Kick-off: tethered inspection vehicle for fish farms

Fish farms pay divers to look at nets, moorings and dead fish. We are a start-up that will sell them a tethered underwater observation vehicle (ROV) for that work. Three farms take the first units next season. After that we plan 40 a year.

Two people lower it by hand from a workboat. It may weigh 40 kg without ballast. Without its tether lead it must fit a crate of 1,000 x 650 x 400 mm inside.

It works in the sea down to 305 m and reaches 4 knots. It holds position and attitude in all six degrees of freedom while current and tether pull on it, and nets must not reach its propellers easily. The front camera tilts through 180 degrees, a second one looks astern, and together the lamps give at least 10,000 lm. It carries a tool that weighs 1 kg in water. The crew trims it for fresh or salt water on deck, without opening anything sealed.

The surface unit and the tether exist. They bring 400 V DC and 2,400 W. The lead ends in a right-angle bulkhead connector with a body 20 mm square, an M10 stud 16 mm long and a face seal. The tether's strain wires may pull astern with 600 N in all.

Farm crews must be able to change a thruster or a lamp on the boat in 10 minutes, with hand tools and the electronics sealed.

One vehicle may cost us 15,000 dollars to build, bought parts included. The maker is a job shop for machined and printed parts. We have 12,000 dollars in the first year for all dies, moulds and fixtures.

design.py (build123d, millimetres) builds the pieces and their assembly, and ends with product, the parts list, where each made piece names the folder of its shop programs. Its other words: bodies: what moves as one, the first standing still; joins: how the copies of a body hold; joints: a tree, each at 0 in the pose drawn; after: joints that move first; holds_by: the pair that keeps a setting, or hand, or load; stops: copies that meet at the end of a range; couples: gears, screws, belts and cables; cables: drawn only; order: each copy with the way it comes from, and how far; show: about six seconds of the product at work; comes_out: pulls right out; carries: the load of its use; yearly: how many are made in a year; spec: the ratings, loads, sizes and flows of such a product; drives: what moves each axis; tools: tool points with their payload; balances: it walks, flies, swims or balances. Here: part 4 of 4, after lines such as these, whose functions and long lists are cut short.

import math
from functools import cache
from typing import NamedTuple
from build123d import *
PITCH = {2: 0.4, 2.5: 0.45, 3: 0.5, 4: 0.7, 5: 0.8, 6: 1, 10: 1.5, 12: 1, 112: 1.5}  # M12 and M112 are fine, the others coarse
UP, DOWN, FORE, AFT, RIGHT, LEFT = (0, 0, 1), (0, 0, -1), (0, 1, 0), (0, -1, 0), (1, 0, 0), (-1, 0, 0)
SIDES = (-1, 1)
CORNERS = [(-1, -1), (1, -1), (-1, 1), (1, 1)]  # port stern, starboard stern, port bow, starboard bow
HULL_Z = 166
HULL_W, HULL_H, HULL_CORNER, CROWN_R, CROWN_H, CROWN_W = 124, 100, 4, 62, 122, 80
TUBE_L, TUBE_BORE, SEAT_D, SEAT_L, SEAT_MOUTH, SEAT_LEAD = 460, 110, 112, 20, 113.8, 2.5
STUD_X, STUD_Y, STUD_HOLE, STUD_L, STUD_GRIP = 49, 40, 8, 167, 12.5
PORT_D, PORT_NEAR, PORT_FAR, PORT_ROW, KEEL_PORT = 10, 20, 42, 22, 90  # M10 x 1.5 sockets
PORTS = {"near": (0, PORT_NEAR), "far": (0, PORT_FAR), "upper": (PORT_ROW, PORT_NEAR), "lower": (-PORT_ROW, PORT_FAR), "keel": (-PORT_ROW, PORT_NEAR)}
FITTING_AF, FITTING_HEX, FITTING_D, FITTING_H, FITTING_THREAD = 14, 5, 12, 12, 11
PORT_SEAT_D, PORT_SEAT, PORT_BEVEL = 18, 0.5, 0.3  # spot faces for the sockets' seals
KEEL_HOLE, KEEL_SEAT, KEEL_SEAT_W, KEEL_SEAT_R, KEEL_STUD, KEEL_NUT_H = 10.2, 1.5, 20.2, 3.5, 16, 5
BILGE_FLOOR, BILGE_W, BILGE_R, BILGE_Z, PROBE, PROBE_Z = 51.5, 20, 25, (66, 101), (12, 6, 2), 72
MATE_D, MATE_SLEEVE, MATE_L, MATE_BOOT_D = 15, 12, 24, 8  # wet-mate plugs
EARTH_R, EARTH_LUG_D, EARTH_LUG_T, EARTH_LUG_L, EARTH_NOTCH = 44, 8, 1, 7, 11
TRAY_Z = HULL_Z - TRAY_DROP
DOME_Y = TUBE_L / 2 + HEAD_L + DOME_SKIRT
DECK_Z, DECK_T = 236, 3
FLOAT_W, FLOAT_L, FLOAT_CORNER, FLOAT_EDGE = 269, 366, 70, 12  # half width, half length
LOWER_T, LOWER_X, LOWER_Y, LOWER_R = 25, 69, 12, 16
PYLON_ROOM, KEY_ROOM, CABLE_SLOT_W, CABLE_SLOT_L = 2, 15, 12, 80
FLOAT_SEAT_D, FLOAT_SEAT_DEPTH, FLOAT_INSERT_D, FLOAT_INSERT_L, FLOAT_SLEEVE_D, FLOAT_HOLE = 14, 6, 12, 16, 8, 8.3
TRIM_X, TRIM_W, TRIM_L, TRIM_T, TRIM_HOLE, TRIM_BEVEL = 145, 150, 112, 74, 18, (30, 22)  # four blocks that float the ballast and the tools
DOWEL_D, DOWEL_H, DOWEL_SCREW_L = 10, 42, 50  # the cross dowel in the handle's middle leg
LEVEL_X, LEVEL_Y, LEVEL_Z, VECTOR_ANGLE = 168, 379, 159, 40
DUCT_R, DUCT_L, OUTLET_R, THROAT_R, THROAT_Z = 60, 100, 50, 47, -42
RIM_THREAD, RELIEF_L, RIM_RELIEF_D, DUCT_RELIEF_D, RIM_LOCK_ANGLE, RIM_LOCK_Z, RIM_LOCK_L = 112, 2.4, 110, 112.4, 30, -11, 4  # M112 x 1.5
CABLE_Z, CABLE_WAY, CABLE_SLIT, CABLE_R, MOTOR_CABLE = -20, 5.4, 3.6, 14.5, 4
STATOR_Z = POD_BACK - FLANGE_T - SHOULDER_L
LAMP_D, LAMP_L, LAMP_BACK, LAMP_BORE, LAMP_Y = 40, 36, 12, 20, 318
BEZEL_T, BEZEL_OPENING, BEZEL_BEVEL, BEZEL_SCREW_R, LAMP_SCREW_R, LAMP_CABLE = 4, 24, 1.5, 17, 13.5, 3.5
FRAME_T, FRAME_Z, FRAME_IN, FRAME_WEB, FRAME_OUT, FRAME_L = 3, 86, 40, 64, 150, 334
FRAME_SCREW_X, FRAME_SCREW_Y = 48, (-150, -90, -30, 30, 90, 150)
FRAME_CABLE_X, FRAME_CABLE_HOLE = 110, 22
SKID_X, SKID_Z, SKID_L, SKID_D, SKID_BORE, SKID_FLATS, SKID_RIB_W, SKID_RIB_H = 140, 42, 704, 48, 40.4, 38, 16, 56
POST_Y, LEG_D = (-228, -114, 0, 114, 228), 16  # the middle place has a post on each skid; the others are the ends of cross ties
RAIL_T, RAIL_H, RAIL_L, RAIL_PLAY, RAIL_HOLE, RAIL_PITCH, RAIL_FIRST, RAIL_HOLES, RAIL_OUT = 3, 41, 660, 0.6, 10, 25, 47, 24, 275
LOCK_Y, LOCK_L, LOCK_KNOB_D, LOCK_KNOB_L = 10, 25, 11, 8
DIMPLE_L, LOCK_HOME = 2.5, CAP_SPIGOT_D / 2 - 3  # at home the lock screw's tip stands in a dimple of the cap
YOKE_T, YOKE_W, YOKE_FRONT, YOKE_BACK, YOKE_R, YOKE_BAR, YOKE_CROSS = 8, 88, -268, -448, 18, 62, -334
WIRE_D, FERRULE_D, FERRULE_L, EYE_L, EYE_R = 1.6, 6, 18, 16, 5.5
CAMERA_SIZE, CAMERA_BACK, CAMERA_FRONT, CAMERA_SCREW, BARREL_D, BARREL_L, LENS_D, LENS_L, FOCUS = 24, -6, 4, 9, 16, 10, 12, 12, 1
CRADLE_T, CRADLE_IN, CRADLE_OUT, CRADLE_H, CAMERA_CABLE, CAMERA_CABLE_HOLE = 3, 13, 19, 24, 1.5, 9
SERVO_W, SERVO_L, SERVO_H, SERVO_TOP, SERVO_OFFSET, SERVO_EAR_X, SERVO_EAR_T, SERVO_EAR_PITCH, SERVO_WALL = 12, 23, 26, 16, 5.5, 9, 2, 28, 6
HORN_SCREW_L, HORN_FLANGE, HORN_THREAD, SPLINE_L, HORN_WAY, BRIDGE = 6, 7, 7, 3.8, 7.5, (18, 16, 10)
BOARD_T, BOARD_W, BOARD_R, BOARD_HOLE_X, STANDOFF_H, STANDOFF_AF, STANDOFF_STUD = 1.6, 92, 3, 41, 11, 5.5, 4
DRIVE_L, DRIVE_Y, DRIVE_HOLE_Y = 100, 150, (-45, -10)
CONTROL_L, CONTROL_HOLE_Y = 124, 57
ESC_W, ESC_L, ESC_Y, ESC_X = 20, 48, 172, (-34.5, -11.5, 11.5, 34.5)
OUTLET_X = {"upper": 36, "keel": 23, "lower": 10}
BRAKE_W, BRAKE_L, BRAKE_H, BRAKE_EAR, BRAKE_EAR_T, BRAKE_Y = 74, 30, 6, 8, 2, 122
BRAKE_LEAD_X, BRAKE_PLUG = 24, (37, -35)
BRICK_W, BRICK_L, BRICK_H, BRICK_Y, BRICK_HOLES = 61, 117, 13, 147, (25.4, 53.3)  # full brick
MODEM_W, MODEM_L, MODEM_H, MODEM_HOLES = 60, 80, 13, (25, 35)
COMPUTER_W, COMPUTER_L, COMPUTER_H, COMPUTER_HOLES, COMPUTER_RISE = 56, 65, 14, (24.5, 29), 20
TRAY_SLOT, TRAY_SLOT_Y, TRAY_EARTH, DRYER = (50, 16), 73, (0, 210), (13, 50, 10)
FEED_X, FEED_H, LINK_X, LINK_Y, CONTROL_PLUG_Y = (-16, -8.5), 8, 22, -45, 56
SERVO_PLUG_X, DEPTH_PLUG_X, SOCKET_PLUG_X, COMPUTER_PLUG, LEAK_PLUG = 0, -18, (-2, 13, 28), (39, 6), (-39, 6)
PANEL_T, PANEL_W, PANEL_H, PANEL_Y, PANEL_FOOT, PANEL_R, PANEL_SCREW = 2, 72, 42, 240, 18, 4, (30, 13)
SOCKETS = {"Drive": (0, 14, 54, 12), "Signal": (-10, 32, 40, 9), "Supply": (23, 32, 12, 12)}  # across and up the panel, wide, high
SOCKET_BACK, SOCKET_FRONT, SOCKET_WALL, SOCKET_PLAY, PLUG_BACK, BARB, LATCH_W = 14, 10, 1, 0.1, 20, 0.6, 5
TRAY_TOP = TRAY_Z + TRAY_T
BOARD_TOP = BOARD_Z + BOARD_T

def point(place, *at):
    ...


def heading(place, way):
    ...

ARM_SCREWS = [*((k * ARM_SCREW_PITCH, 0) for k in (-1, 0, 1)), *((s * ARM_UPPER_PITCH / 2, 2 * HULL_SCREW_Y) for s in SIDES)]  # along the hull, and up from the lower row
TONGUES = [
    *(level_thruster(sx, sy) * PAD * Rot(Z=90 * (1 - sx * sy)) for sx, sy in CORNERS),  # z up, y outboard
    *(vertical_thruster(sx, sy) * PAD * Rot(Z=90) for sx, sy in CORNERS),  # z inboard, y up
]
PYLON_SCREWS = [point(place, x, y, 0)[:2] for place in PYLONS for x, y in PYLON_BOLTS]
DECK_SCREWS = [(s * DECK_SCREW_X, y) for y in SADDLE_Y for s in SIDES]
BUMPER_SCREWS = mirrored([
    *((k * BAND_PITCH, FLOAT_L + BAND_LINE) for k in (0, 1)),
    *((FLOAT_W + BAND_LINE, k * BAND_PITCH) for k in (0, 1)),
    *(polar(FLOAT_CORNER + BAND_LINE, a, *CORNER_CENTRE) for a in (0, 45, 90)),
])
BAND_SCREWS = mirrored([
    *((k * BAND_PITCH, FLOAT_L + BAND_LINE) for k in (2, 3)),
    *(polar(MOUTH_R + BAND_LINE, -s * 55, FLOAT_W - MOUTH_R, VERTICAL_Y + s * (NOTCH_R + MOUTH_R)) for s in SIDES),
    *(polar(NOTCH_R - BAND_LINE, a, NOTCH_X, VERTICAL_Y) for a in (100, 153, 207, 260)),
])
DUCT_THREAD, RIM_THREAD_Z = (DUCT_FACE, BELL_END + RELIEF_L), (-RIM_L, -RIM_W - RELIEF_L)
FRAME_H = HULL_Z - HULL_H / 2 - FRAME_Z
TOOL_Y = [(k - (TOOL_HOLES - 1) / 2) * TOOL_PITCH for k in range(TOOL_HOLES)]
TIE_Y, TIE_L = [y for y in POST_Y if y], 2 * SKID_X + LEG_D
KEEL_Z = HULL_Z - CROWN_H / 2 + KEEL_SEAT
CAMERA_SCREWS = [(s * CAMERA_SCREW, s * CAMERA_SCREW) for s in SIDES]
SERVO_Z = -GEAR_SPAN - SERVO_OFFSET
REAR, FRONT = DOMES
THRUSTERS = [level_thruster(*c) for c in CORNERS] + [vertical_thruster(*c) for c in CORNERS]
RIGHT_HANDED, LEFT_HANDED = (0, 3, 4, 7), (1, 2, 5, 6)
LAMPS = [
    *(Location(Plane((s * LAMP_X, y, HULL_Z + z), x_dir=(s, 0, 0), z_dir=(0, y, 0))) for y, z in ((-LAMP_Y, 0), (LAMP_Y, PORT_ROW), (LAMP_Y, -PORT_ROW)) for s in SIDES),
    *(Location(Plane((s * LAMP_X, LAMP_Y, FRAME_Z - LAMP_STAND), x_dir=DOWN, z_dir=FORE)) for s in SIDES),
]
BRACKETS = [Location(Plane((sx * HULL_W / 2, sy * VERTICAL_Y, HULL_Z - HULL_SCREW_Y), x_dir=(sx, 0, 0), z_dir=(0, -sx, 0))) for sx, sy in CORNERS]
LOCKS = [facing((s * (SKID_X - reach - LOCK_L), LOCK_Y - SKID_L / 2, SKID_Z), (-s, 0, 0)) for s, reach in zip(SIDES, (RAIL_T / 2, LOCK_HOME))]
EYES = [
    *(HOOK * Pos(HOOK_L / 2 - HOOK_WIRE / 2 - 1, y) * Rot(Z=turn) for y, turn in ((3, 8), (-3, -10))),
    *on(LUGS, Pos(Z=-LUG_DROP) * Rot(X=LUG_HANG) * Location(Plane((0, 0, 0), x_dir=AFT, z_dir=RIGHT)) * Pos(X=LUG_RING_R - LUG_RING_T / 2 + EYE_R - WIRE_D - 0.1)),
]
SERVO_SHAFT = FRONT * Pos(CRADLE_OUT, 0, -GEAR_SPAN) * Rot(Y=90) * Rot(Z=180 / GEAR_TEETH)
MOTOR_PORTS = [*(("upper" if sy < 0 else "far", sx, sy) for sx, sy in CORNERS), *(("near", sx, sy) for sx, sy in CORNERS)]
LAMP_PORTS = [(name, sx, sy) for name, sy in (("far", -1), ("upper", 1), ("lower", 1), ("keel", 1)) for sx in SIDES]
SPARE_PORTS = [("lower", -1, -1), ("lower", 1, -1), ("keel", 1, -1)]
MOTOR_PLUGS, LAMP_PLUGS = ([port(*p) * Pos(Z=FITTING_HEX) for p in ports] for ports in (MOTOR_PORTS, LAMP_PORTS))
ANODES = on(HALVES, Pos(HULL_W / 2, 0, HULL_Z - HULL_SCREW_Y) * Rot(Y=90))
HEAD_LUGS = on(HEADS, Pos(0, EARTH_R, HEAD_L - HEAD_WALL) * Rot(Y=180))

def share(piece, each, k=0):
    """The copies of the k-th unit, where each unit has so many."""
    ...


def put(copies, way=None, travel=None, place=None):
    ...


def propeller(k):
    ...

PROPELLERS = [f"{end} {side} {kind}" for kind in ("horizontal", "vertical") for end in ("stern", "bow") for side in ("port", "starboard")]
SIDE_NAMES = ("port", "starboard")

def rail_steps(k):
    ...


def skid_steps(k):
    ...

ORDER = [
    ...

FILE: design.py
    {"group": "controller", "steps": [
        put("Control board-1"), put(share("Computer spacer", 4), UP, 10), put(share("Computer screw", 4, 0), DOWN, 10), put("Computer-1", UP, 10), put(share("Computer screw", 4, 1), UP, 20)]},
    *({"group": f"drive {k + 1}", "steps": [put(f"Thruster board-{k + 1}"), put(share("Speed controller", 4, k), DOWN, 10)]} for k in range(2)),
    {"group": "tray", "steps": [
        put("Tray-1"), put(share("Converter", 2) + ["Tether modem-1"], DOWN, 10), put(share("Module screw", 12), DOWN, 20),
        put("Desiccant-1", DOWN, 16), put(share("Earth lug", 2, 1), UP, 10), put(share("Tray earth screw", 2), UP, 20), put(share("Wedge lock", 4), UP, 10), put(share("Standoff", 12), UP, 10),
        put(share("Brake resistor", 2), UP, 15), put(share("Resistor screw", 4), UP, 20),
        put(["@drive 1"], UP, 15), put(["@drive 2"], UP, 15), put(["@controller"], UP, 15), put(share("Board screw", 12), UP, 10), put(share("Controller screw", 8), UP, 20),
        put(share("Plug panel", 2), UP, 10), put(share("Panel screw", 4), UP, 10), *(put([f"{name} socket-{k + 1}" for name in SOCKETS], way, 20) for k, way in enumerate((AFT, FORE)))]},
    {"group": "hull", "steps": [
        put("Hull tube-1"), put("@tray", FORE, 2 * PANEL_Y),  # the wedge locks go in slack and are then tightened; drawn tight
        *(step for k, way in enumerate((AFT, FORE)) for step in (  # a head hangs on its studs, 80 off the tube, while its plugs go in or out
            put(share("Hull stud", 4, k), way, 16), put([f"{name} plug-{k + 1}" for name in SOCKETS], way, 12), put(f"@head {k + 1}", way, STUD_L + 10), put(share("Stud nut", 4, k), way, 15), put(share("Dome nut", 4, k), way, 10))),
        *(step for k, p in enumerate(ANODES) for step in (put(f"Anode-{k + 1}", UP, 10, p), put(share("Anode screw", 2, k), UP, 20, p))),
        put(share("Saddle", 3), UP, 15), put(share("Saddle screw", 6), UP, 30)]},
    *(skid_steps(k) for k in range(2)),
    {"group": "undercarriage", "steps": [  # the post screws stay slack until the rails are tight on the hull
        put("@skid 1"), put(share("Cross tie", len(TIE_Y)), UP, 10), put("@skid 2", DOWN, 10), put(share("Skid post", 2), UP, 10),
        put(share("Frame rail", 2), UP, 10), put(share("Post screw", 2 * len(POST_Y)), UP, 30), put(share("Grommet", 2), UP, 8)]},
    *(rail_steps(k) for k in range(2)),
    {"group": "tether yoke", "steps": [
        put("Tether bracket-1"), put("Tether block-1", UP, 10), put(share("Wire lug", 2), DOWN, 10), put(share("Block screw", 4), DOWN, 26)]},
    {"group": "tether lead", "steps": [put("Tether boot-1"), put("Tether sleeve-1", AFT, 10), put("Tether plug-1", AFT, 10), put("Plug pins-1", AFT, 10)]},
    *({"group": f"float {k + 1}", "steps": [put(f"Upper float-{k + 1}"), put(share("Float insert", 8, k), DOWN, 20)]} for k in range(2)),
    {"group": "deck", "steps": [
        put("Deck-1"), put(share("Deck nut", 2), UP, 10), put(share("Outrigger", 2), UP, 10), put(share("Pylon", 4), DOWN, 20), put(share("Pylon screw", len(PYLON_SCREWS)), UP, 20),
        put(share("Lower float right", 2) + share("Lower float left", 2), DOWN, 50), put(share("Float sleeve", 16), DOWN, 30), put(share("Trim float", 4), DOWN, 10),
        put(share("Edge band", 2), UP, 10), put(share("Band screw", len(BAND_SCREWS)), UP, 18), put(share("Corner bumper", 4) + share("Side bumper", 4), UP, 25), put(share("Bumper screw", len(BUMPER_SCREWS)), UP, 20),
        put("@float 1", UP, 20), put("@float 2", UP, 20), put(share("Float screw", 16), DOWN, TRIM_T + 45),
        put("Handle-1", UP, 40), put(share("Handle screw", 6), DOWN, 35), put("Cross dowel-1", LEFT, 25), put("Dowel screw-1", DOWN, 55)]},
    {"group": "vehicle", "steps": [
        put("@hull"), put("@undercarriage", DOWN, 20), put(share("Frame screw", 2 * len(FRAME_SCREW_Y)), DOWN, 16),
        put("@tether yoke", DOWN, 40), put(share("Tether bracket screw", 4), UP, 16), put("@tether lead", AFT, 120), put("Boot screw-1", RIGHT, 26),
        *(put(f"@lamp {k + 1}", RIGHT, 8, p) for k, p in enumerate(LAMPS)), *(put(share("Lamp foot screw", 2, k), RIGHT, 12, p) for k, p in enumerate(LAMPS[:6])),
        put(share("Keel lamp screw", 4), DOWN, 14), put(share("Keel lamp nut", 4), UP, 10), *(put(f"Lamp plug-{k + 1}", UP, 12, p) for k, p in enumerate(LAMP_PLUGS)),
        put("@deck", UP, 130),  # six screws and the four corner thrusters' plugs free the deck, with floats and handle
        *({"put": [f"Deck screw-{k + 1}"], "path": [(0, 0, -40), (math.copysign(FLOAT_W, x), 0, 0)]} for k, (x, _) in enumerate(DECK_SCREWS)),
        *(step for k, p in enumerate(BRACKETS) for step in (
            put(f"Thruster bracket-{k + 1}", RIGHT, 230, p), put(share("Bracket screw", len(ARM_SCREWS), k), RIGHT, 230, p),
            put(f"@thruster {k + 5}", RIGHT, 150, p), put(share("Clamp screw", 2, k + 4), UP, 100))),
        *(step for k, p in enumerate(TONGUES[:4]) for step in (  # any thruster or lamp comes off again by its plug and two screws
            {"put": [f"@thruster {k + 1}"], "path": [(0, 0, -LOWER_T - PYLON_ROOM), [round(150 * v, 3) for v in heading(p, FORE)]]}, put(share("Clamp screw", 2, k), FORE, 80, p))),
        *({"put": [f"Motor plug-{k + 1}"], "path": [(sx * 30, 0, 0), (0, sy * (PORT_NEAR + 4 - PORTS[name][1]), 0), (sx * 200, 0, 0)]} for k, (name, sx, sy) in enumerate(MOTOR_PORTS)),
        *(step for k, s in enumerate(SIDES) for step in (put(f"@rail {k + 1}", AFT, RAIL_L + 10), put(f"Lock screw-{k + 1}", (-s, 0, 0), 28)))]},
    put("@vehicle"),
    put("Snap hook-1", UP, 20),
    *({"put": [eye], "in_place": "threaded"} for eye in share("Wire eye", 4)),
]


def lead(d, *corners, finish="black rubber", bodies=("vehicle", "vehicle")):
    """A cable along these corners, each rounded to three and a half diameters; its first point is on the first body."""
    corners = [Vector(c) for c in corners]
    ways = [(b - a).normalized() for a, b in zip(corners, corners[1:])]
    points = [(corners[0], ways[0])]
    for corner, a, b in (turn for turn in zip(corners[1:], ways, ways[1:]) if turn[1] != turn[2]):
        back = 3.5 * d * math.tan(math.radians(a.get_angle(b)) / 2)
        points += [(corner - a * back, a), (corner + (b - a).normalized() * (math.hypot(back, 3.5 * d) - 3.5 * d), (a + b).normalized()), (corner + b * back, b)]
    points.append((corners[-1], ways[-1]))
    points = [p for p, after in zip(points, points[1:]) if (p[0] - after[0]).length > 1] + points[-1:]
    return {"d": d, "finish": finish, "through": [[bodies[k > 0], [round(v, 2) for v in p], [round(v, 4) for v in way]] for k, (p, way) in enumerate(points)]}


def motor_lead(k):
    """From the stator through the thick strut to its plug."""
    p, (sx, sy), end = THRUSTERS[k], CORNERS[k % 4], point(MOTOR_PLUGS[k], 0, 0, MATE_L)
    if k < 4:
        over = DECK_Z - LEVEL_Z - 4
        way = [point(p, over, 0, CABLE_Z), point(p, over, -sx * sy * 30, CABLE_Z), point(p, 30, -sx * sy * 68, CABLE_Z), (sx * 120, *end[1:])]
    else:
        way = [point(p, DUCT_R + 28, 0, CABLE_Z), (sx * 112, *end[1:])]
    return lead(MOTOR_CABLE, point(p, CABLE_R, 0, STATOR_Z), point(p, CABLE_R, 0, CABLE_Z), *way, end)


def lamp_lead(k):
    """From the LED module through its potted penetrator, and in a service loop to its plug."""
    (x, y, z), end = point(LAMPS[k], 0, 0, LAMP_BACK), point(LAMP_PLUGS[k], 0, 0, MATE_L)
    name, sx, sy = LAMP_PORTS[k]
    if name == "keel":
        way = [(x, end[1] + 45, z), (sx * FRAME_CABLE_X, end[1], z), (sx * FRAME_CABLE_X, end[1], FRAME_Z + 14), (sx * (LAMP_LOOP_X + 4), end[1], end[2] - 18), (sx * (LAMP_LOOP_X + 4), *end[1:])]
    else:
        turn = sy * (LAMP_Y - FITTING_H - 13)
        way = [(x, turn, z), (sx * LAMP_LOOP_X, turn, z - 22 * (name != "upper")), (sx * LAMP_LOOP_X, *end[1:])]
    return lead(LAMP_CABLE, (x, y, z), *way, end)


def at_end(e, *corners):
    """Places that are given for the bow, at the end e."""
    return [(e * x, e * y, z) for x, y, z in corners]


def contact(name, x, above=0):
    """Where a lead enters the back of a panel's plug, and where it leaves the back of the socket."""
    z = TRAY_TOP + SOCKETS[name][1] + above
    return (x, PANEL_Y + PLUG_BACK, z), (x, PANEL_Y - SOCKET_BACK, z)


def head_lead(d, e, pin, loop_y, *corners, **more):
    """Along these corners toward the dome, and back to its plug: the slack that lets the head draw off."""
    return lead(d, *at_end(e, *corners[:-1], (corners[-1][0], loop_y, corners[-1][1]), (pin[0], loop_y, pin[2]), pin), **more)


def port_lead(d, place, pin, loop_y):
    """From a hull socket's inner end to the plug."""
    name, sx, sy = place
    side, inner, y, z = sx * sy, HULL_W / 2 - PORT_SEAT - FITTING_THREAD, TUBE_L / 2 + PORTS[name][1], HULL_Z + PORTS[name][0]
    return head_lead(d, sy, pin, loop_y, (side * inner, y, z), (side * (inner - 3.8 * d), y, z), (side * PORT_LOOPS[name][0], HULL_Z + PORT_LOOPS[name][1]))


def drive_leads(d, place, across, above, loop_y, end):
    """From a motor's or a lamp's socket to the drive plug, and from the panel to its speed controller or outlet."""
    side, (x, y, z) = place[1] * place[2], end
    plug, socket = contact("Drive", side * across, above)
    return [port_lead(d, place, plug, loop_y), lead(d, *at_end(place[2], socket, (socket[0], socket[1] - 8, socket[2]), (side * x, y + 8, z), (side * x, y, z)))]


def lane_lead(d, e, socket, lane_z, *onward, **more):
    """From the panel over the thruster board; onward holds places of the vehicle."""
    x, y, z = socket
    return lead(d, *at_end(e, socket, (x, y - 8, z), (x, y - 30, lane_z)), *onward, **more)


def signal_leads(d, e, across, loop_y, corners, lane_z, plug, **more):
    """From a unit in a head to the signal plug, and from the panel to its plug on the control board."""
    pin, socket = contact("Signal", across)
    return [head_lead(d, e, pin, loop_y, *corners, **more), lane_lead(d, e, socket, lane_z, (e * across, e * CONTROL_L, lane_z), (*plug, lane_z), (*plug, BOARD_TOP), **more)]


def spare_leads(place, across, plug_x):
    pin, socket = contact("Signal", across)
    return [port_lead(3, place, pin, LOOP_Y + 12), lane_lead(3, -1, socket, LANE_Z, (plug_x, -CONTROL_PLUG_Y, LANE_Z), (plug_x, -CONTROL_PLUG_Y, BOARD_TOP))]


def camera_leads(e, across, corners, **more):
    pin, socket = contact("Signal", across)
    x = e * across
    return [head_lead(CAMERA_CABLE, e, pin, LOOP_Y - 2, *corners, **more), lane_lead(CAMERA_CABLE, e, socket, LANE_Z + 8, (x, e * 56, LANE_Z + 8), (x, e * 42, COMPUTER_Z), (x, e * COMPUTER_L / 2, COMPUTER_Z))]


def earth_leads(e):
    """From a head's lug to the supply plug, and from the panel to the tray's lug."""
    (pin, socket), y = contact("Supply", SOCKETS["Supply"][0] + 3), TRAY_EARTH[1] - EARTH_LUG_L
    start, top = point(HEAD_LUGS[1], EARTH_LUG_L, 0, EARTH_LUG_L), HULL_Z + EARTH_R
    return [
        head_lead(2.5, e, pin, LOOP_Y, start, (start[0], FOLD_Y, top), (pin[0] - 1, FOLD_Y, top - 2), (pin[0] - 1, top - 2), finish=EARTH_GREEN),
        lead(2.5, *at_end(e, socket, (socket[0], y, socket[2]), (0, y, socket[2] - 6), (0, y, TRAY_TOP + EARTH_LUG_L)), finish=EARTH_GREEN)]


def supply_leads():
    """From the tether's bulkhead to the stern's supply plug, and from the panel through the tray's slot to the modem."""
    (pin, socket), low = contact("Supply", SOCKETS["Supply"][0] - 3), KEEL_IN + 15
    return [
        head_lead(4, -1, pin, LOOP_Y + 7, (0, KEEL_Y, KEEL_IN), (0, KEEL_Y, low), (0, FOLD_Y, low), (29, FOLD_Y, low), (29, low), finish="orange plastic"),
        lane_lead(4, -1, socket, LANE_Z, (-12, -TRAY_SLOT_Y, LANE_Z), (-12, -TRAY_SLOT_Y, UNDER_Z - 4), (-12, -MODEM_L / 2, UNDER_Z - 4), finish="orange plastic")]


def brake_lead(e, side):
    """From the brake resistor round the thruster board's end to its plug."""
    start, end, y, low, high = BRAKE_LEAD_X + 2 * side, BRAKE_PLUG[0] + 2 * side, DRIVE_Y - DRIVE_L / 2 - 10, TRAY_TOP + BRAKE_H / 2, BOARD_TOP + 20
    plug = (end, DRIVE_Y + BRAKE_PLUG[1])
    return lead(2, *at_end(e, (start, BRAKE_Y - BRAKE_L / 2, low), (start, y, low), (end, y, high), (*plug, high), (*plug, BOARD_TOP)), finish="white plastic")


def strain_wire(k, *slack):
    """From its lug down to the floor, under the drawn rail, and on to the hook. The two cross, and are equally long."""
    stops = [Vector(at) for at in (point(EYES[k + 2], EYE_L + FERRULE_L, 0, 0), *slack, point(EYES[k], EYE_L + FERRULE_L, 0, 0))]
    ways = [heading(EYES[k + 2], RIGHT), *(tuple((b - a).normalized()) for a, b in zip(stops, stops[2:])), heading(EYES[k], LEFT)]
    return {"d": WIRE_D, "finish": "stainless steel", "through": [["vehicle", tuple(at), way] for at, way in zip(stops, ways)]}


UNDER_Z, LANE_Z, COMPUTER_Z = TRAY_Z - BRICK_H / 2, HULL_Z + 33, BOARD_TOP + COMPUTER_RISE + 6
LOOP_Y, FOLD_Y, LAMP_LOOP_X, EARTH_GREEN = 308, 268, 132, "#7fae1e plastic"
PORT_LOOPS = {"near": (38, -8), "far": (40, 0), "upper": (38, 22), "lower": (40, -20), "keel": (36, -26)}  # across and up, where each port's lead turns back
KEEL_Y, KEEL_IN, BRICK_END, CAMERA_Y = TUBE_L / 2 + KEEL_PORT, KEEL_Z + KEEL_STUD, BRICK_Y - BRICK_L / 2, DOME_Y + CAMERA_BACK
PROBE_Y, PROBE_TOP = TUBE_L / 2 + PROBE_Z, HULL_Z - BILGE_FLOOR + PROBE[2]
# 400 V, 6 A: surface unit (insulation monitor and stop button, which cut the tether) > tether lead > bulkhead > supply plug > modem's filter and fuse > both converters.
# Earth: tether's earth core > stern head's lug > supply plug > tray's lugs > supply plug > bow head's lug. The lugs' and anodes' seats and the tube's grooves and end faces are masked in anodising, and bond the tube.
# 48 V, 23 A at each end: converter > two 4 mm2 cores > the thruster board's 41 A terminal and shunt > 12 A fuse > speed controller > drive plug > socket and plug > stator (6 A rated, 9.5 A peak; sensorless, no brake).
# A speed controller holds its motor to 9.5 A and stops a stalled one. The microcontroller reads each end's current and voltage, and scales its four throttles down together to keep within 23 A.
# Braking: each thruster board's chopper closes at 53 V and opens at 51 V > 5 A slow fuse > plug > 2.2 ohm brake resistor on the tray. It sinks 24 A, more than four motors return; a hard reversal gives it 5.5 J.
# Behind the chopper stands a suppressor that clamps under 87 V, and all else on the thruster boards bears 100 V.
# 48 V, 0.3 A a lamp: thruster board's lamp fuse and dimmer switch > drive plug > socket and plug > LED module.
# 48 V, 2 A: both thruster boards > 3 A fuses > link cables > a diode each > cut-off at 57 V, for the 60 V regulators > control board, which runs on when either end fails.
# 24 V and 12 V, 1 A each, with RS-485: control board (off until switched on; a resettable fuse each, and a TVS array on the data pair) > signal plug > three auxiliary sockets.
# 5 V, 3 A: control board > computer (and its fan, on its own header) > signal plugs > both cameras (USB, with the focus motor), and > tilt servo.
# 3.3 V: microcontroller, inertial unit, depth sensor (I2C), and a leak probe on each head's floor, 26 below the converters. Eight throttle pulses and two dimmer pulses run in the link cables; without a link they stop.
CABLES = [
    *(motor_lead(k) for k in range(8)),
    *(cable for k, place in enumerate(MOTOR_PORTS) for cable in drive_leads(3, place, (7, 17)[k // 4], -2, LOOP_Y, (ESC_X[2 + k // 4], ESC_Y + ESC_L / 2, TRAY_TOP + STANDOFF_H / 2))),
    *(lamp_lead(k) for k in range(8)),
    *(cable for place in LAMP_PORTS for x in [OUTLET_X.get(place[0], OUTLET_X["upper"])] for cable in drive_leads(2, place, 0.7 * x, 3, LOOP_Y + 4, (x, DRIVE_Y + DRIVE_L / 2 - 2, BOARD_TOP + 3))),
    *(cable for place, across, x in zip(SPARE_PORTS, (6, -10, -20), SOCKET_PLUG_X) for cable in spare_leads(place, across, x)),
    *(cable for e in SIDES for cable in earth_leads(e)),
    lead(2.5, (0, -KEEL_Y, KEEL_IN), (0, -KEEL_Y, 135), (-EARTH_LUG_L, -KEEL_Y + 2, HULL_Z + EARTH_R), point(HEAD_LUGS[0], EARTH_LUG_L, 0, EARTH_LUG_L), finish=EARTH_GREEN),
    *supply_leads(),
    *(lead(3, (e * 20, e * MODEM_L / 2, UNDER_Z), (e * 20, e * BRICK_END, UNDER_Z), finish="orange plastic") for e in SIDES),
    *(lead(4, *at_end(e, (x, BRICK_END, UNDER_Z), (x, TRAY_SLOT_Y, UNDER_Z), (x, TRAY_SLOT_Y, BOARD_TOP + FEED_H), (x, DRIVE_Y - DRIVE_L / 2 + 2, BOARD_TOP + FEED_H)), finish=colour)
      for e in SIDES for x, colour in zip(FEED_X, ("black plastic", "red plastic"))),
    *(brake_lead(e, side) for e in SIDES for side in SIDES),
    *(lead(3, *at_end(e, (LINK_X, DRIVE_Y + LINK_Y, BOARD_TOP), (LINK_X, DRIVE_Y + LINK_Y, BOARD_TOP + 20), (LINK_X, CONTROL_PLUG_Y, BOARD_TOP + 20), (LINK_X, CONTROL_PLUG_Y, BOARD_TOP)), finish="grey plastic") for e in SIDES),
    lead(3, (8, MODEM_L / 2, UNDER_Z), (8, TRAY_SLOT_Y, UNDER_Z), (8, TRAY_SLOT_Y, COMPUTER_Z), (8, COMPUTER_L / 2, COMPUTER_Z), finish="blue plastic"),
    lead(2, (COMPUTER_W / 2 - 8, COMPUTER_PLUG[1], COMPUTER_Z), (*COMPUTER_PLUG, COMPUTER_Z), (*COMPUTER_PLUG, BOARD_TOP)),
    *camera_leads(1, -8, [(0, CAMERA_Y, HULL_Z), (0, CAMERA_Y - 9, HULL_Z), (20, CAMERA_Y - 9, HULL_Z + 6), (18, CAMERA_Y - 50, HULL_Z + 16), (13, FOLD_Y, HULL_Z + 16), (-8, FOLD_Y, HULL_Z + 36), (-8, HULL_Z + 36)], bodies=("cradle", "vehicle")),
    *camera_leads(-1, -3, [(0, CAMERA_Y, HULL_Z), (0, FOLD_Y, HULL_Z), (0, FOLD_Y, HULL_Z + 12), (0, HULL_Z + 12)]),
    *(cable for x, colour in zip((SERVO_PLUG_X - 2, SERVO_PLUG_X, SERVO_PLUG_X + 2), ("black", "red", "white")) for cable in signal_leads(
        1.2, 1, x, LOOP_Y, [(x, DOME_Y + SERVO_Z - SERVO_L / 2, HULL_Z), (x, FOLD_Y, HULL_Z), (x, FOLD_Y, HULL_Z + 14), (x, HULL_Z + 14)], LANE_Z, (x, CONTROL_PLUG_Y), finish=f"{colour} plastic")),
    *signal_leads(2, 1, DEPTH_PLUG_X, LOOP_Y + 7, [(0, KEEL_Y, KEEL_IN), (0, KEEL_Y, KEEL_IN + 10), (0, FOLD_Y, KEEL_IN + 10), (DEPTH_PLUG_X, FOLD_Y, KEEL_IN + 10), (DEPTH_PLUG_X, KEEL_IN + 10)], LANE_Z, (DEPTH_PLUG_X, CONTROL_PLUG_Y)),
    *(cable for e in SIDES for cable in signal_leads(
        1.2, e, -27, LOOP_Y + 8, [(0, PROBE_Y, PROBE_TOP), (0, PROBE_Y, PROBE_TOP + 6), (0, FOLD_Y, PROBE_TOP + 6), (-24, FOLD_Y, PROBE_TOP + 12), (-24, PROBE_TOP + 12)], LANE_Z + 4, [e * v for v in LEAK_PLUG])),
    strain_wire(0, (9, -438, 47), (-4, -460, 32), (-30, -476, 14), (-70, -487, 5), (-130, -494, 2), (-202, -480, 2), (-252, -446, 2), (-290, -398, 3)),
    strain_wire(1, (-14, -425, 45), (-29, -453, 22), (-68, -490, 2), (-135, -506, 2), (-216, -495, 2), (-267, -465, 2), (-303, -418, 3)),
]


def made(piece, material, finish, **more):
    return {piece: {"folder": piece.lower().replace(" ", "_"), "material": material, "finish": finish, **more}}


def thread(d, start, end, male=False):
    return {"male": male, "d": d, "pitch": PITCH[d], "from": start, "to": end}


def bought(name, finish, grams=None, material=None, threads=None):
    return {key: value for key, value in (("bought", name), ("finish", finish), ("grams", grams), ("material", material), ("threads", threads)) if value}


ALLOY, SHEET, STAINLESS, ACETAL = "aluminium 6061-T6", "aluminium 5052-H32", "stainless steel 316", "acetal (POM)"
# The black and the blue "paint" are the colours of dyed anodising, and no paint goes on the metal
ANODISED, BLACK, NYLON, YELLOW, STEEL = "#1c1c1e paint", "#1a1a1a plastic", "#302e2c plastic", "#f2ae00 paint", "stainless steel"
PORT_THREAD = [thread(PORT_D, (0, 0, 0), (0, 0, -FITTING_THREAD), True)]
KEEL_THREADS = [[thread(PORT_D, (0, 0, 0), (0, 0, s * KEEL_STUD), True)] for s in SIDES]
SOCKET_THREADS = [*PORT_THREAD, thread(FITTING_D, (0, 0, FITTING_H), (0, 0, FITTING_HEX), True)]
PLUG_THREAD = [thread(FITTING_D, (0, 0, 0), (0, 0, FITTING_H - FITTING_HEX))]
CAMERA_THREADS = [thread(2, (x, y, CAMERA_BACK), (x, y, CAMERA_BACK + 5)) for x, y in CAMERA_SCREWS]
MOTOR = "frameless outrunner motor 3520, 9 teeth, 12 poles, potted for sea water, 48 V 450 W"
FRONT_CAMERA = "USB camera 1080p, 120 degrees, with motor focus, 5 V 1.5 W"
SERVO = "micro servo, metal gears, 5 V 0.35 N m"
TETHER_LEAD = "tether lead, 8-pin wet-mate connectors, 400 V 8 A"
STRAIN_WIRE = "wire rope 1.6 mm with swaged eyes"

CONNECTORS = {"Drive": ("24 pins at 4.2, 13 A", 14), "Signal": ("24 pins at 3, 5 A", 6), "Supply": ("4 pins at 4.2, 600 V 13 A, earth first", 3)}  # kind, grams
# A4 screws; those without a lock nut go into metal with a medium thread-locker that also keeps the sea out of the thread, and into plastics with a nylon patch.
STANDARD = {
    "Hull seal": "ORING 108x2.5", "Dome seal": "ORING 86x2.5", "Lamp seal": "ORING 22x1.5", "Keel seal": "ORING 11x1.5", "Shaft clip": "DIN6799 4",
    "Head earth screw": "ISO7380 M4x8", "Tray earth screw": "ISO7380 M4x5", "Blanking screw": "ISO7380 M4x5", "Anode screw": "ISO4762 M5x16", "Tongue screw": "ISO7380 M4x14", "Clamp screw": "ISO4762 M5x40", "Keel lamp screw": "ISO7380 M4x12", "Keel lamp nut": "ISO10511 M4",
    "Ring screw": "ISO7380 M4x20", "Hull stud": "ROD M6x167", "Stud nut": "ISO4032 M6", "Dome nut": "DIN1587 M6", "Saddle screw": "ISO7380 M5x25", "Deck screw": "ISO7380 M6x20",
    "Keel nut": "ISO4035 M10", "Deck nut": "CLINCH M6", "Dowel screw": "ISO7380 M6x50", "Panel screw": "ISO7380 M3x6", "Controller screw": "ISO7380 M3x16",
    "Band screw": "ISO7380 M3x14", "Bumper screw": "ISO7380 M3x16", "Handle screw": "ISO7380 M6x30", "Cone screw": "ISO4762 M3x25", "Collar screw": "ISO4026 M4x4", "Guard screw": "ISO4026 M3x6", "Propeller screw": "ISO4762 M3x10",
    "Pylon screw": "ISO7380 M5x20", "Resistor screw": "ISO7380 M3x6", "Bracket screw": "ISO4762 M5x14", "Bezel screw": "ISO7380 M2.5x8", "Lamp screw": "ISO7380 M3x8", "Lamp foot screw": "ISO7380 M4x8",
    "Frame screw": "ISO4762 M5x12", "Post screw": "ISO7380 M5x25", "Shoe screw": "ISO4762 M5x12", "Plug screw": "ISO4026 M5x16", "Weight bolt": "ISO7380 M6x25", "Weight nut": "ISO7040 M6",
    "Tether bracket screw": "ISO7380 M5x10", "Block screw": "ISO4762 M5x22", "Boot screw": "ISO4026 M6x20", "Mount screw": "ISO4762 M3x10", "Camera screw": "ISO4762 M2x6", "Stub pin": "ISO2338 5x18",
    "Gear screw": "TAPPING 2.2x9.5", "Servo screw": "TAPPING 2.2x6.5", "Module screw": "ISO4762 M3x16", "Board screw": "ISO7380 M3x6", "Computer screw": "ISO7380 M2.5x6",
}
PIECES = {
    **{k: v for piece in ("Hull tube", "Hull head", "Dome ring", "Saddle", "Motor base", "Rotor hub", "Lamp body", "Lamp bezel", "Tether bracket", "Pylon", "Thruster tongue", "Thruster bracket", "Cross tie") for k, v in made(piece, ALLOY, ANODISED).items()},
    **{k: v for piece in ("Port skid", "Starboard skid") for k, v in made(piece, "aluminium 6063-T6", ANODISED).items()},
    **{k: v for piece in ("Deck", "Lamp bracket", "Frame rail") for k, v in made(piece, SHEET, ANODISED).items()},
    **{k: v for piece in ("Edge band", "Corner bumper", "Side bumper", "Handle", "Skid shoe") for k, v in made(piece, "HDPE", BLACK).items()},
    **{k: v for piece in ("Upper float", "Lower float right", "Lower float left") for k, v in made(piece, "foam", YELLOW).items()},  # rigid closed-cell PVC foam of 250 kg/m3, sealed with epoxy
    **{k: v for piece in ("Strut cross", "Outlet guard", "Nose cone", "Propeller right", "Propeller left", "Camera mount", "Camera fork", "Camera cradle") for k, v in made(piece, "PA12", NYLON).items()},
    **{k: v for piece in ("Skid post", "Skid plug", "Rail cap", "Tether block", "Tilt gear", "Servo gear") for k, v in made(piece, ACETAL, BLACK).items()},
    **made("Duct", "ABS", NYLON, threads=[thread(RIM_THREAD, *[(0, 0, z) for z in DUCT_THREAD])]),
    **made("Duct rim", ALLOY, "aluminium", threads=[thread(RIM_THREAD, *[(0, 0, z) for z in RIM_THREAD_Z], True)]),
    **made("Ballast rail", ALLOY, "#5878a8 paint"), **made("Tray", SHEET, "aluminium"), **made("Bush", "phenolic laminate", "#4a4440 plastic"),
    **{k: v for piece in ("Rotor shaft", "Thrust runner", "Shaft collar", "Backing plate", "Ballast weight") for k, v in made(piece, STAINLESS, STEEL).items()},
    **made("Outrigger", ALLOY, ANODISED), **made("Trim float", "foam", "#1a1a1a paint"), **made("Plug panel", SHEET, "aluminium"),
    **made("Thruster board", "FR4", "green plastic"), **made("Control board", "FR4", "green plastic"),
    **{piece: {"bought": name, **({"material": "rubber NBR"} if "seal" in piece else {"material": STAINLESS, "finish": STEEL})} for piece, name in STANDARD.items()},
    **{f"{name} {half}": bought(f"keyed latching panel {half}, {kind}", "white plastic", grams) for name, (kind, grams) in CONNECTORS.items() for half in ("socket", "plug")},
    "Leak probe": bought("self-adhesive sponge leak probe 12 x 6", "#3868b0 plastic", 1),
    "Cross dowel": bought("cross dowel M6, 10 x 20", STEEL, 10, STAINLESS, [thread(6, (0, 0, -DOWEL_D / 2), (0, 0, DOWEL_D / 2))]),
    "Dome": bought("optical dome 86 x 5 with flange", "clear", 78, "acrylic"),
    "Motor socket": bought("wet-mate bulkhead socket M10 with face seal, 3 pins, 15 A", ANODISED, 9, ALLOY, SOCKET_THREADS),
    "Motor plug": bought("wet-mate cable plug with screw sleeve, 3 pins, 15 A", BLACK, 7, None, PLUG_THREAD),
    "Lamp socket": bought("wet-mate bulkhead socket M10 with face seal, 2 pins, 5 A", ANODISED, 9, ALLOY, SOCKET_THREADS),
    "Lamp plug": bought("wet-mate cable plug with screw sleeve, 2 pins, 5 A", BLACK, 7, None, PLUG_THREAD),
    "Earth lug": bought("ring terminal M4, toothed, right-angle", "brass", 1),
    "Anode": bought("aluminium-indium anode 60 x 20 x 8", "aluminium", 22),
    "Wedge lock": bought("wedge lock 6 x 6 x 120 for bonding, five wedges", "aluminium", 13),
    "Desiccant": bought("self-adhesive silica gel pack 5 g", "white plastic", 6),
    "Cap pin": bought("grooved pin ISO 8740 4 x 30", STEEL, 3, STAINLESS),
    "Float sleeve": bought("spacer sleeve 8 x 5.3 x 19", ANODISED, 1.4, ALLOY),
    "Lamp penetrator": bought("potted cable penetrator M10 with face seal", ANODISED, 8, ALLOY, PORT_THREAD),
    "Auxiliary socket": bought("wet-mate bulkhead socket M10, 8 pins, with blanking plug", "black rubber", 22, None, PORT_THREAD),
    "Vent plug": bought("vacuum test vent M10 with plug and seals", ANODISED, 8, ALLOY, PORT_THREAD),
    "Depth sensor": bought("pressure and temperature sensor M10, 50 bar, 3.3 V", ANODISED, 10, None, KEEL_THREADS[0]),
    "Float insert": bought("bonding insert M5, 12 x 16", STEEL, 11, STAINLESS, [thread(5, (0, 0, 0), (0, 0, FLOAT_INSERT_L - 1))]),
    "Float screw": bought("flanged button screw M5 x 35", STEEL, 6, STAINLESS, [thread(5, (0, 0, 0), (0, 0, -35), True)]),
    "Rim screw": bought("set screw M3 x 4 with nylon tip", "blackened steel", 0.2, STAINLESS, [thread(3, (0, 0, 0), (0, 0, -RIM_LOCK_L), True)]),
    "Stator": bought(MOTOR, BLACK, 95),
    "Magnet ring": bought(MOTOR, STEEL, 72),
    "LED module": bought("LED module 48 V 14 W 1500 lm with driver and reflector", "#dfe6ee plastic", 12),
    "Lamp window": bought("glass window 28 x 5", "clear", 7, "glass"),
    "Grommet": bought("slit rubber grommet 6 for a hole of 22", "black rubber", 2, "rubber EPDM"),
    "Lock screw": bought("knurled thumb screw M5 x 25 with nylon patch", "blackened steel", 9, STAINLESS, [thread(5, (0, 0, 0), (0, 0, -LOCK_L), True)]),
    "Tether bulkhead": bought(TETHER_LEAD, "black rubber", 40, None, KEEL_THREADS[1]),
    "Tether boot": bought(TETHER_LEAD, BLACK, 45),
    "Tether sleeve": bought(TETHER_LEAD, "#6a625a plastic", 38),
    "Tether plug": bought(TETHER_LEAD, "#2e2c30 plastic", 22),
    "Plug pins": bought(TETHER_LEAD, "gold", 2),
    "Wire lug": bought("collar eye bolt M6 x 8, eye 10", STEEL, 9, STAINLESS, [thread(6, (0, 0, 0), (0, 0, YOKE_T), True)]),
    "Wire eye": bought(STRAIN_WIRE, "blackened steel", 5, STAINLESS),
    "Snap hook": bought("snap hook 4 x 44 with screw gate", STEEL, 16, STAINLESS),
    "Rear camera": bought("USB camera 1080p, 120 degrees, fixed focus, 5 V 1 W", BLACK, 16, None, CAMERA_THREADS),
    "Front camera": bought(FRONT_CAMERA, BLACK, 16, None, CAMERA_THREADS),
    "Camera lens": bought(FRONT_CAMERA, BLACK, 5),
    "Servo case": bought(SERVO, BLACK, 13),
    "Servo output": bought(SERVO, "brass", 1, None, [thread(2.5, (0, 0, SPLINE_L), (0, 0, SPLINE_L - HORN_THREAD))]),
    "Horn screw": bought("flanged servo horn screw M2.5 x 6", STEEL, 0.4, STAINLESS, [thread(2.5, (0, 0, 0), (0, 0, -HORN_SCREW_L), True)]),
    "Converter": bought("full-brick DC converter 400 V to 48 V 1200 W, constant-current limit", "aluminium", 240),  # on thermal paste
    "Tether modem": bought("power-line modem with 400 V input filter and fuse, 3 W", "aluminium", 110),
    "Speed controller": bought("sensorless brushless speed controller 48 V 15 A with a 100 V bridge, on a metal base, limited to 9.5 A, with stall and heat cut-out", BLACK, 24),
    "Brake resistor": bought("flat aluminium-clad wirewound braking resistor 2.2 ohm 50 W, with two leads", "aluminium", 30),
    "Computer": bought("video computer with 64 GB, heat sink and 30 mm fan, 5 V 6.5 W", "aluminium", 77),
    "Standoff": bought("hexagon standoff M3 x 11, male and female", "brass", 2, None, [thread(3, (0, 0, 0), (0, 0, -STANDOFF_STUD), True), thread(3, (0, 0, STANDOFF_H), (0, 0, STANDOFF_H - 7))]),
    "Computer spacer": bought("spacer M2.5 x 20, tapped through", "brass", 3, None, [thread(2.5, (0, 0, 0), (0, 0, -COMPUTER_RISE))]),
}
LOCK_TURNS, LOCK_OFF = (23, 5), (30, 12)  # turns that free each rail, and that take its lock screw out
RAIL_NAMES = [f"{side} rail" for side in SIDE_NAMES]
LOCK_NAMES = [f"{side} lock" for side in SIDE_NAMES]
SPIN = 2880

product = {
    "name": "Aquaculture observation ROV",
    "yearly": 40,
    "balances": True,
    "pieces": PIECES,
    "bodies": {
        "vehicle": ["Hull tube-1"],
        **{name: [propeller(k), *share("Propeller screw", 2, k), *(f"{piece}-{k + 1}" for piece in ("Rotor hub", "Thrust runner", "Rotor shaft", "Shaft clip", "Magnet ring", "Shaft collar", "Collar screw"))] for k, name in enumerate(PROPELLERS)},
        "cradle": ["Camera cradle-1", "Front camera-1", "Tilt gear-1", *share("Camera screw", 2, 1), *share("Stub pin", 2), *share("Gear screw", 2)],
        "lens": ["Camera lens-1"],
        "servo": ["Servo output-1", "Servo gear-1", "Horn screw-1"],
        **{name: [f"Ballast rail-{k + 1}", f"Rail cap-{k + 1}", *share("Cap pin", 2, k), *share("Ballast weight", 4, k), *share("Weight bolt", 4, k), *share("Weight nut", 4, k)] for k, name in enumerate(RAIL_NAMES)},
        **{name: [f"Lock screw-{k + 1}"] for k, name in enumerate(LOCK_NAMES)},
    },
    "joins": [
        *(join for k, n in enumerate(range(1, 9)) for join in (
            [f"Stator-{n}", f"Motor base-{n}", "glue"], [f"Magnet ring-{n}", f"Rotor hub-{n}", "glue"], [f"Thrust runner-{n}", f"Rotor hub-{n}", "glue"], [f"LED module-{n}", f"Lamp body-{n}", "glue"],
            [f"Rotor shaft-{n}", f"Rotor hub-{n}", "press"],  # with retaining compound
            [f"Shaft clip-{n}", f"Rotor shaft-{n}", "snap"], *([bush, f"Motor base-{n}", "press"] for bush in share("Bush", 2, k)))),
        *(join for k, n in enumerate((1, 2)) for join in (
            *([insert, f"Upper float-{n}", "glue"] for insert in share("Float insert", 8, k)), *([pin, f"Rail cap-{n}", "press"] for pin in share("Cap pin", 2, k)),
            *([controller, f"Thruster board-{n}", "solder"] for controller in share("Speed controller", 4, k)), *([lock, "Tray-1", "glue"] for lock in share("Wedge lock", 2, k)),
            [f"Stub pin-{n}", "Camera cradle-1", "glue"], [f"Wire eye-{n}", "Snap hook-1", "linked"], [f"Wire eye-{n + 2}", f"Wire lug-{n}", "linked"],
            [f"Leak probe-{n}", f"Hull head-{n}", "glue"], [f"Deck nut-{n}", "Deck-1", "press"],
            *(join for name in SOCKETS for join in ([f"{name} socket-{n}", f"Plug panel-{n}", "snap"], [f"{name} plug-{n}", f"{name} socket-{n}", "snap"])))),
        *([f"Trim float-{k + 1}", f"Lower float {hand}", "glue"] for k, hand in enumerate(("right-1", "left-1", "left-2", "right-2"))),
        ["Servo gear-1", "Servo output-1", "press"], ["Desiccant-1", "Tray-1", "glue"],
    ],
    "joints": [
        *({"name": name, "type": "hinge", "on": "vehicle", "moves": name, "at": point(p, 0, 0, STATOR_Z), "axis": heading(p, UP)} for name, p in zip(PROPELLERS, THRUSTERS)),
        {"name": "tilt servo", "type": "hinge", "on": "vehicle", "moves": "servo", "at": point(SERVO_SHAFT, 0, 0, 0), "axis": RIGHT, "range": [-90, 90]},
        {"name": "camera tilt", "type": "hinge", "on": "vehicle", "moves": "cradle", "at": point(FRONT, 0, 0, 0), "axis": RIGHT, "range": [-90, 90]},
        {"name": "focus", "type": "slide", "on": "cradle", "moves": "lens", "at": point(FRONT, 0, 0, CAMERA_FRONT), "axis": FORE, "range": [0, FOCUS]},
        *({"name": name, "type": "screw", "on": "vehicle", "moves": name, "at": point(p, 0, 0, 0), "axis": heading(p, UP), "pitch": PITCH[5], "range": [0, 360 * turns], "comes_out": True} for name, p, turns in zip(LOCK_NAMES, LOCKS, LOCK_OFF)),
        *({"name": name, "type": "slide", "on": "vehicle", "moves": name, "at": (s * SKID_X, 0, SKID_Z), "axis": AFT, "range": [-out, RAIL_L - out], "comes_out": True,
           "after": {LOCK_NAMES[k]: 360 * turns}, "holds_by": [f"Lock screw-{k + 1}", held]}
          for k, (name, s, out, turns, held) in enumerate(zip(RAIL_NAMES, SIDES, (RAIL_OUT, 0), LOCK_TURNS, ("Ballast rail-1", "Rail cap-2")))),
    ],
    "stops": [{"joint": "port rail", "at": -RAIL_OUT, "between": ["Rail cap-1", "Port skid-1"]}, {"joint": "starboard rail", "at": 0, "between": ["Rail cap-2", "Starboard skid-1"]}],
    "couples": [{"follows": "camera tilt", "drive": "tilt servo", "ratio": -1, "between": ["Tilt gear-1", "Servo gear-1"]}],
    "drives": [  # At a standstill and without guards a 92 x 115 propeller gives about 70 N at 0.6 N m and 115 N at 1 N m; at 4 knots it takes 1 N m at 3200 rpm
        *({"joint": name, "by": [f"Stator-{k + 1}", f"Magnet ring-{k + 1}"], "rated": 0.6, "peak": 1.0, "speed": 21600} for k, name in enumerate(PROPELLERS)),
        {"joint": "tilt servo", "by": ["Servo case-1", "Servo output-1"], "rated": 0.2, "peak": 0.35, "speed": 300},
        {"joint": "focus", "by": ["Front camera-1", "Camera lens-1"], "rated": 1, "peak": 2, "speed": 2},
    ],
    "tools": [{"on": "Frame rail-2", "at": (FRAME_WEB + FRAME_T, TOOL_Y[-1], FRAME_Z + FRAME_H / 2), "payload_kg": 1}],  # weight in water, in place of ballast
    "cables": CABLES,
    "order": ORDER,
    "show": [
        {"move": {LOCK_NAMES[0]: 360 * LOCK_TURNS[0]}, "seconds": 0.6},
        {"move": {"port rail": -RAIL_OUT}, "seconds": 0.9},
        {"move": {LOCK_NAMES[0]: math.ceil(360 * (LOCK_HOME - RAIL_T / 2) / PITCH[5])}, "seconds": 0.3},
        {"light": True, "seconds": 0.3},
        {"move": {**{name: SPIN * (1 if k in RIGHT_HANDED else -1) for k, name in enumerate(PROPELLERS)}, "tilt servo": 80, "focus": FOCUS}, "seconds": 2.2, "steady": True},
        {"move": {**dict.fromkeys(PROPELLERS, 0), "tilt servo": -80, "focus": 0}, "seconds": 2.2, "steady": True},
    ],
    "carries": [{"on": ["Handle-1"], "newtons": 350, "way": UP}],
    # With bare rails it weighs 36.4 kg, which leaves 1.8 kg for ballast and tools in fresh water and 2.8 kg in the sea. The weights as drawn take 0.5 of that.
    "spec": {
        "size": [None, None, 335], "grams": 36400, "volts": 400, "watts": 2400, "ip": 68,  # to 305 m, 31 bar from outside
        "loads": [
            *({"on": f"Motor base-{k + 1}", "newtons": 115, "way": heading(THRUSTERS[k], UP)} for k in (0, 4)),  # thrust at peak torque
            *({"on": lug, "newtons": 300, "way": AFT} for lug in share("Wire lug", 2)),  # the tether's pull
        ],
    },
}
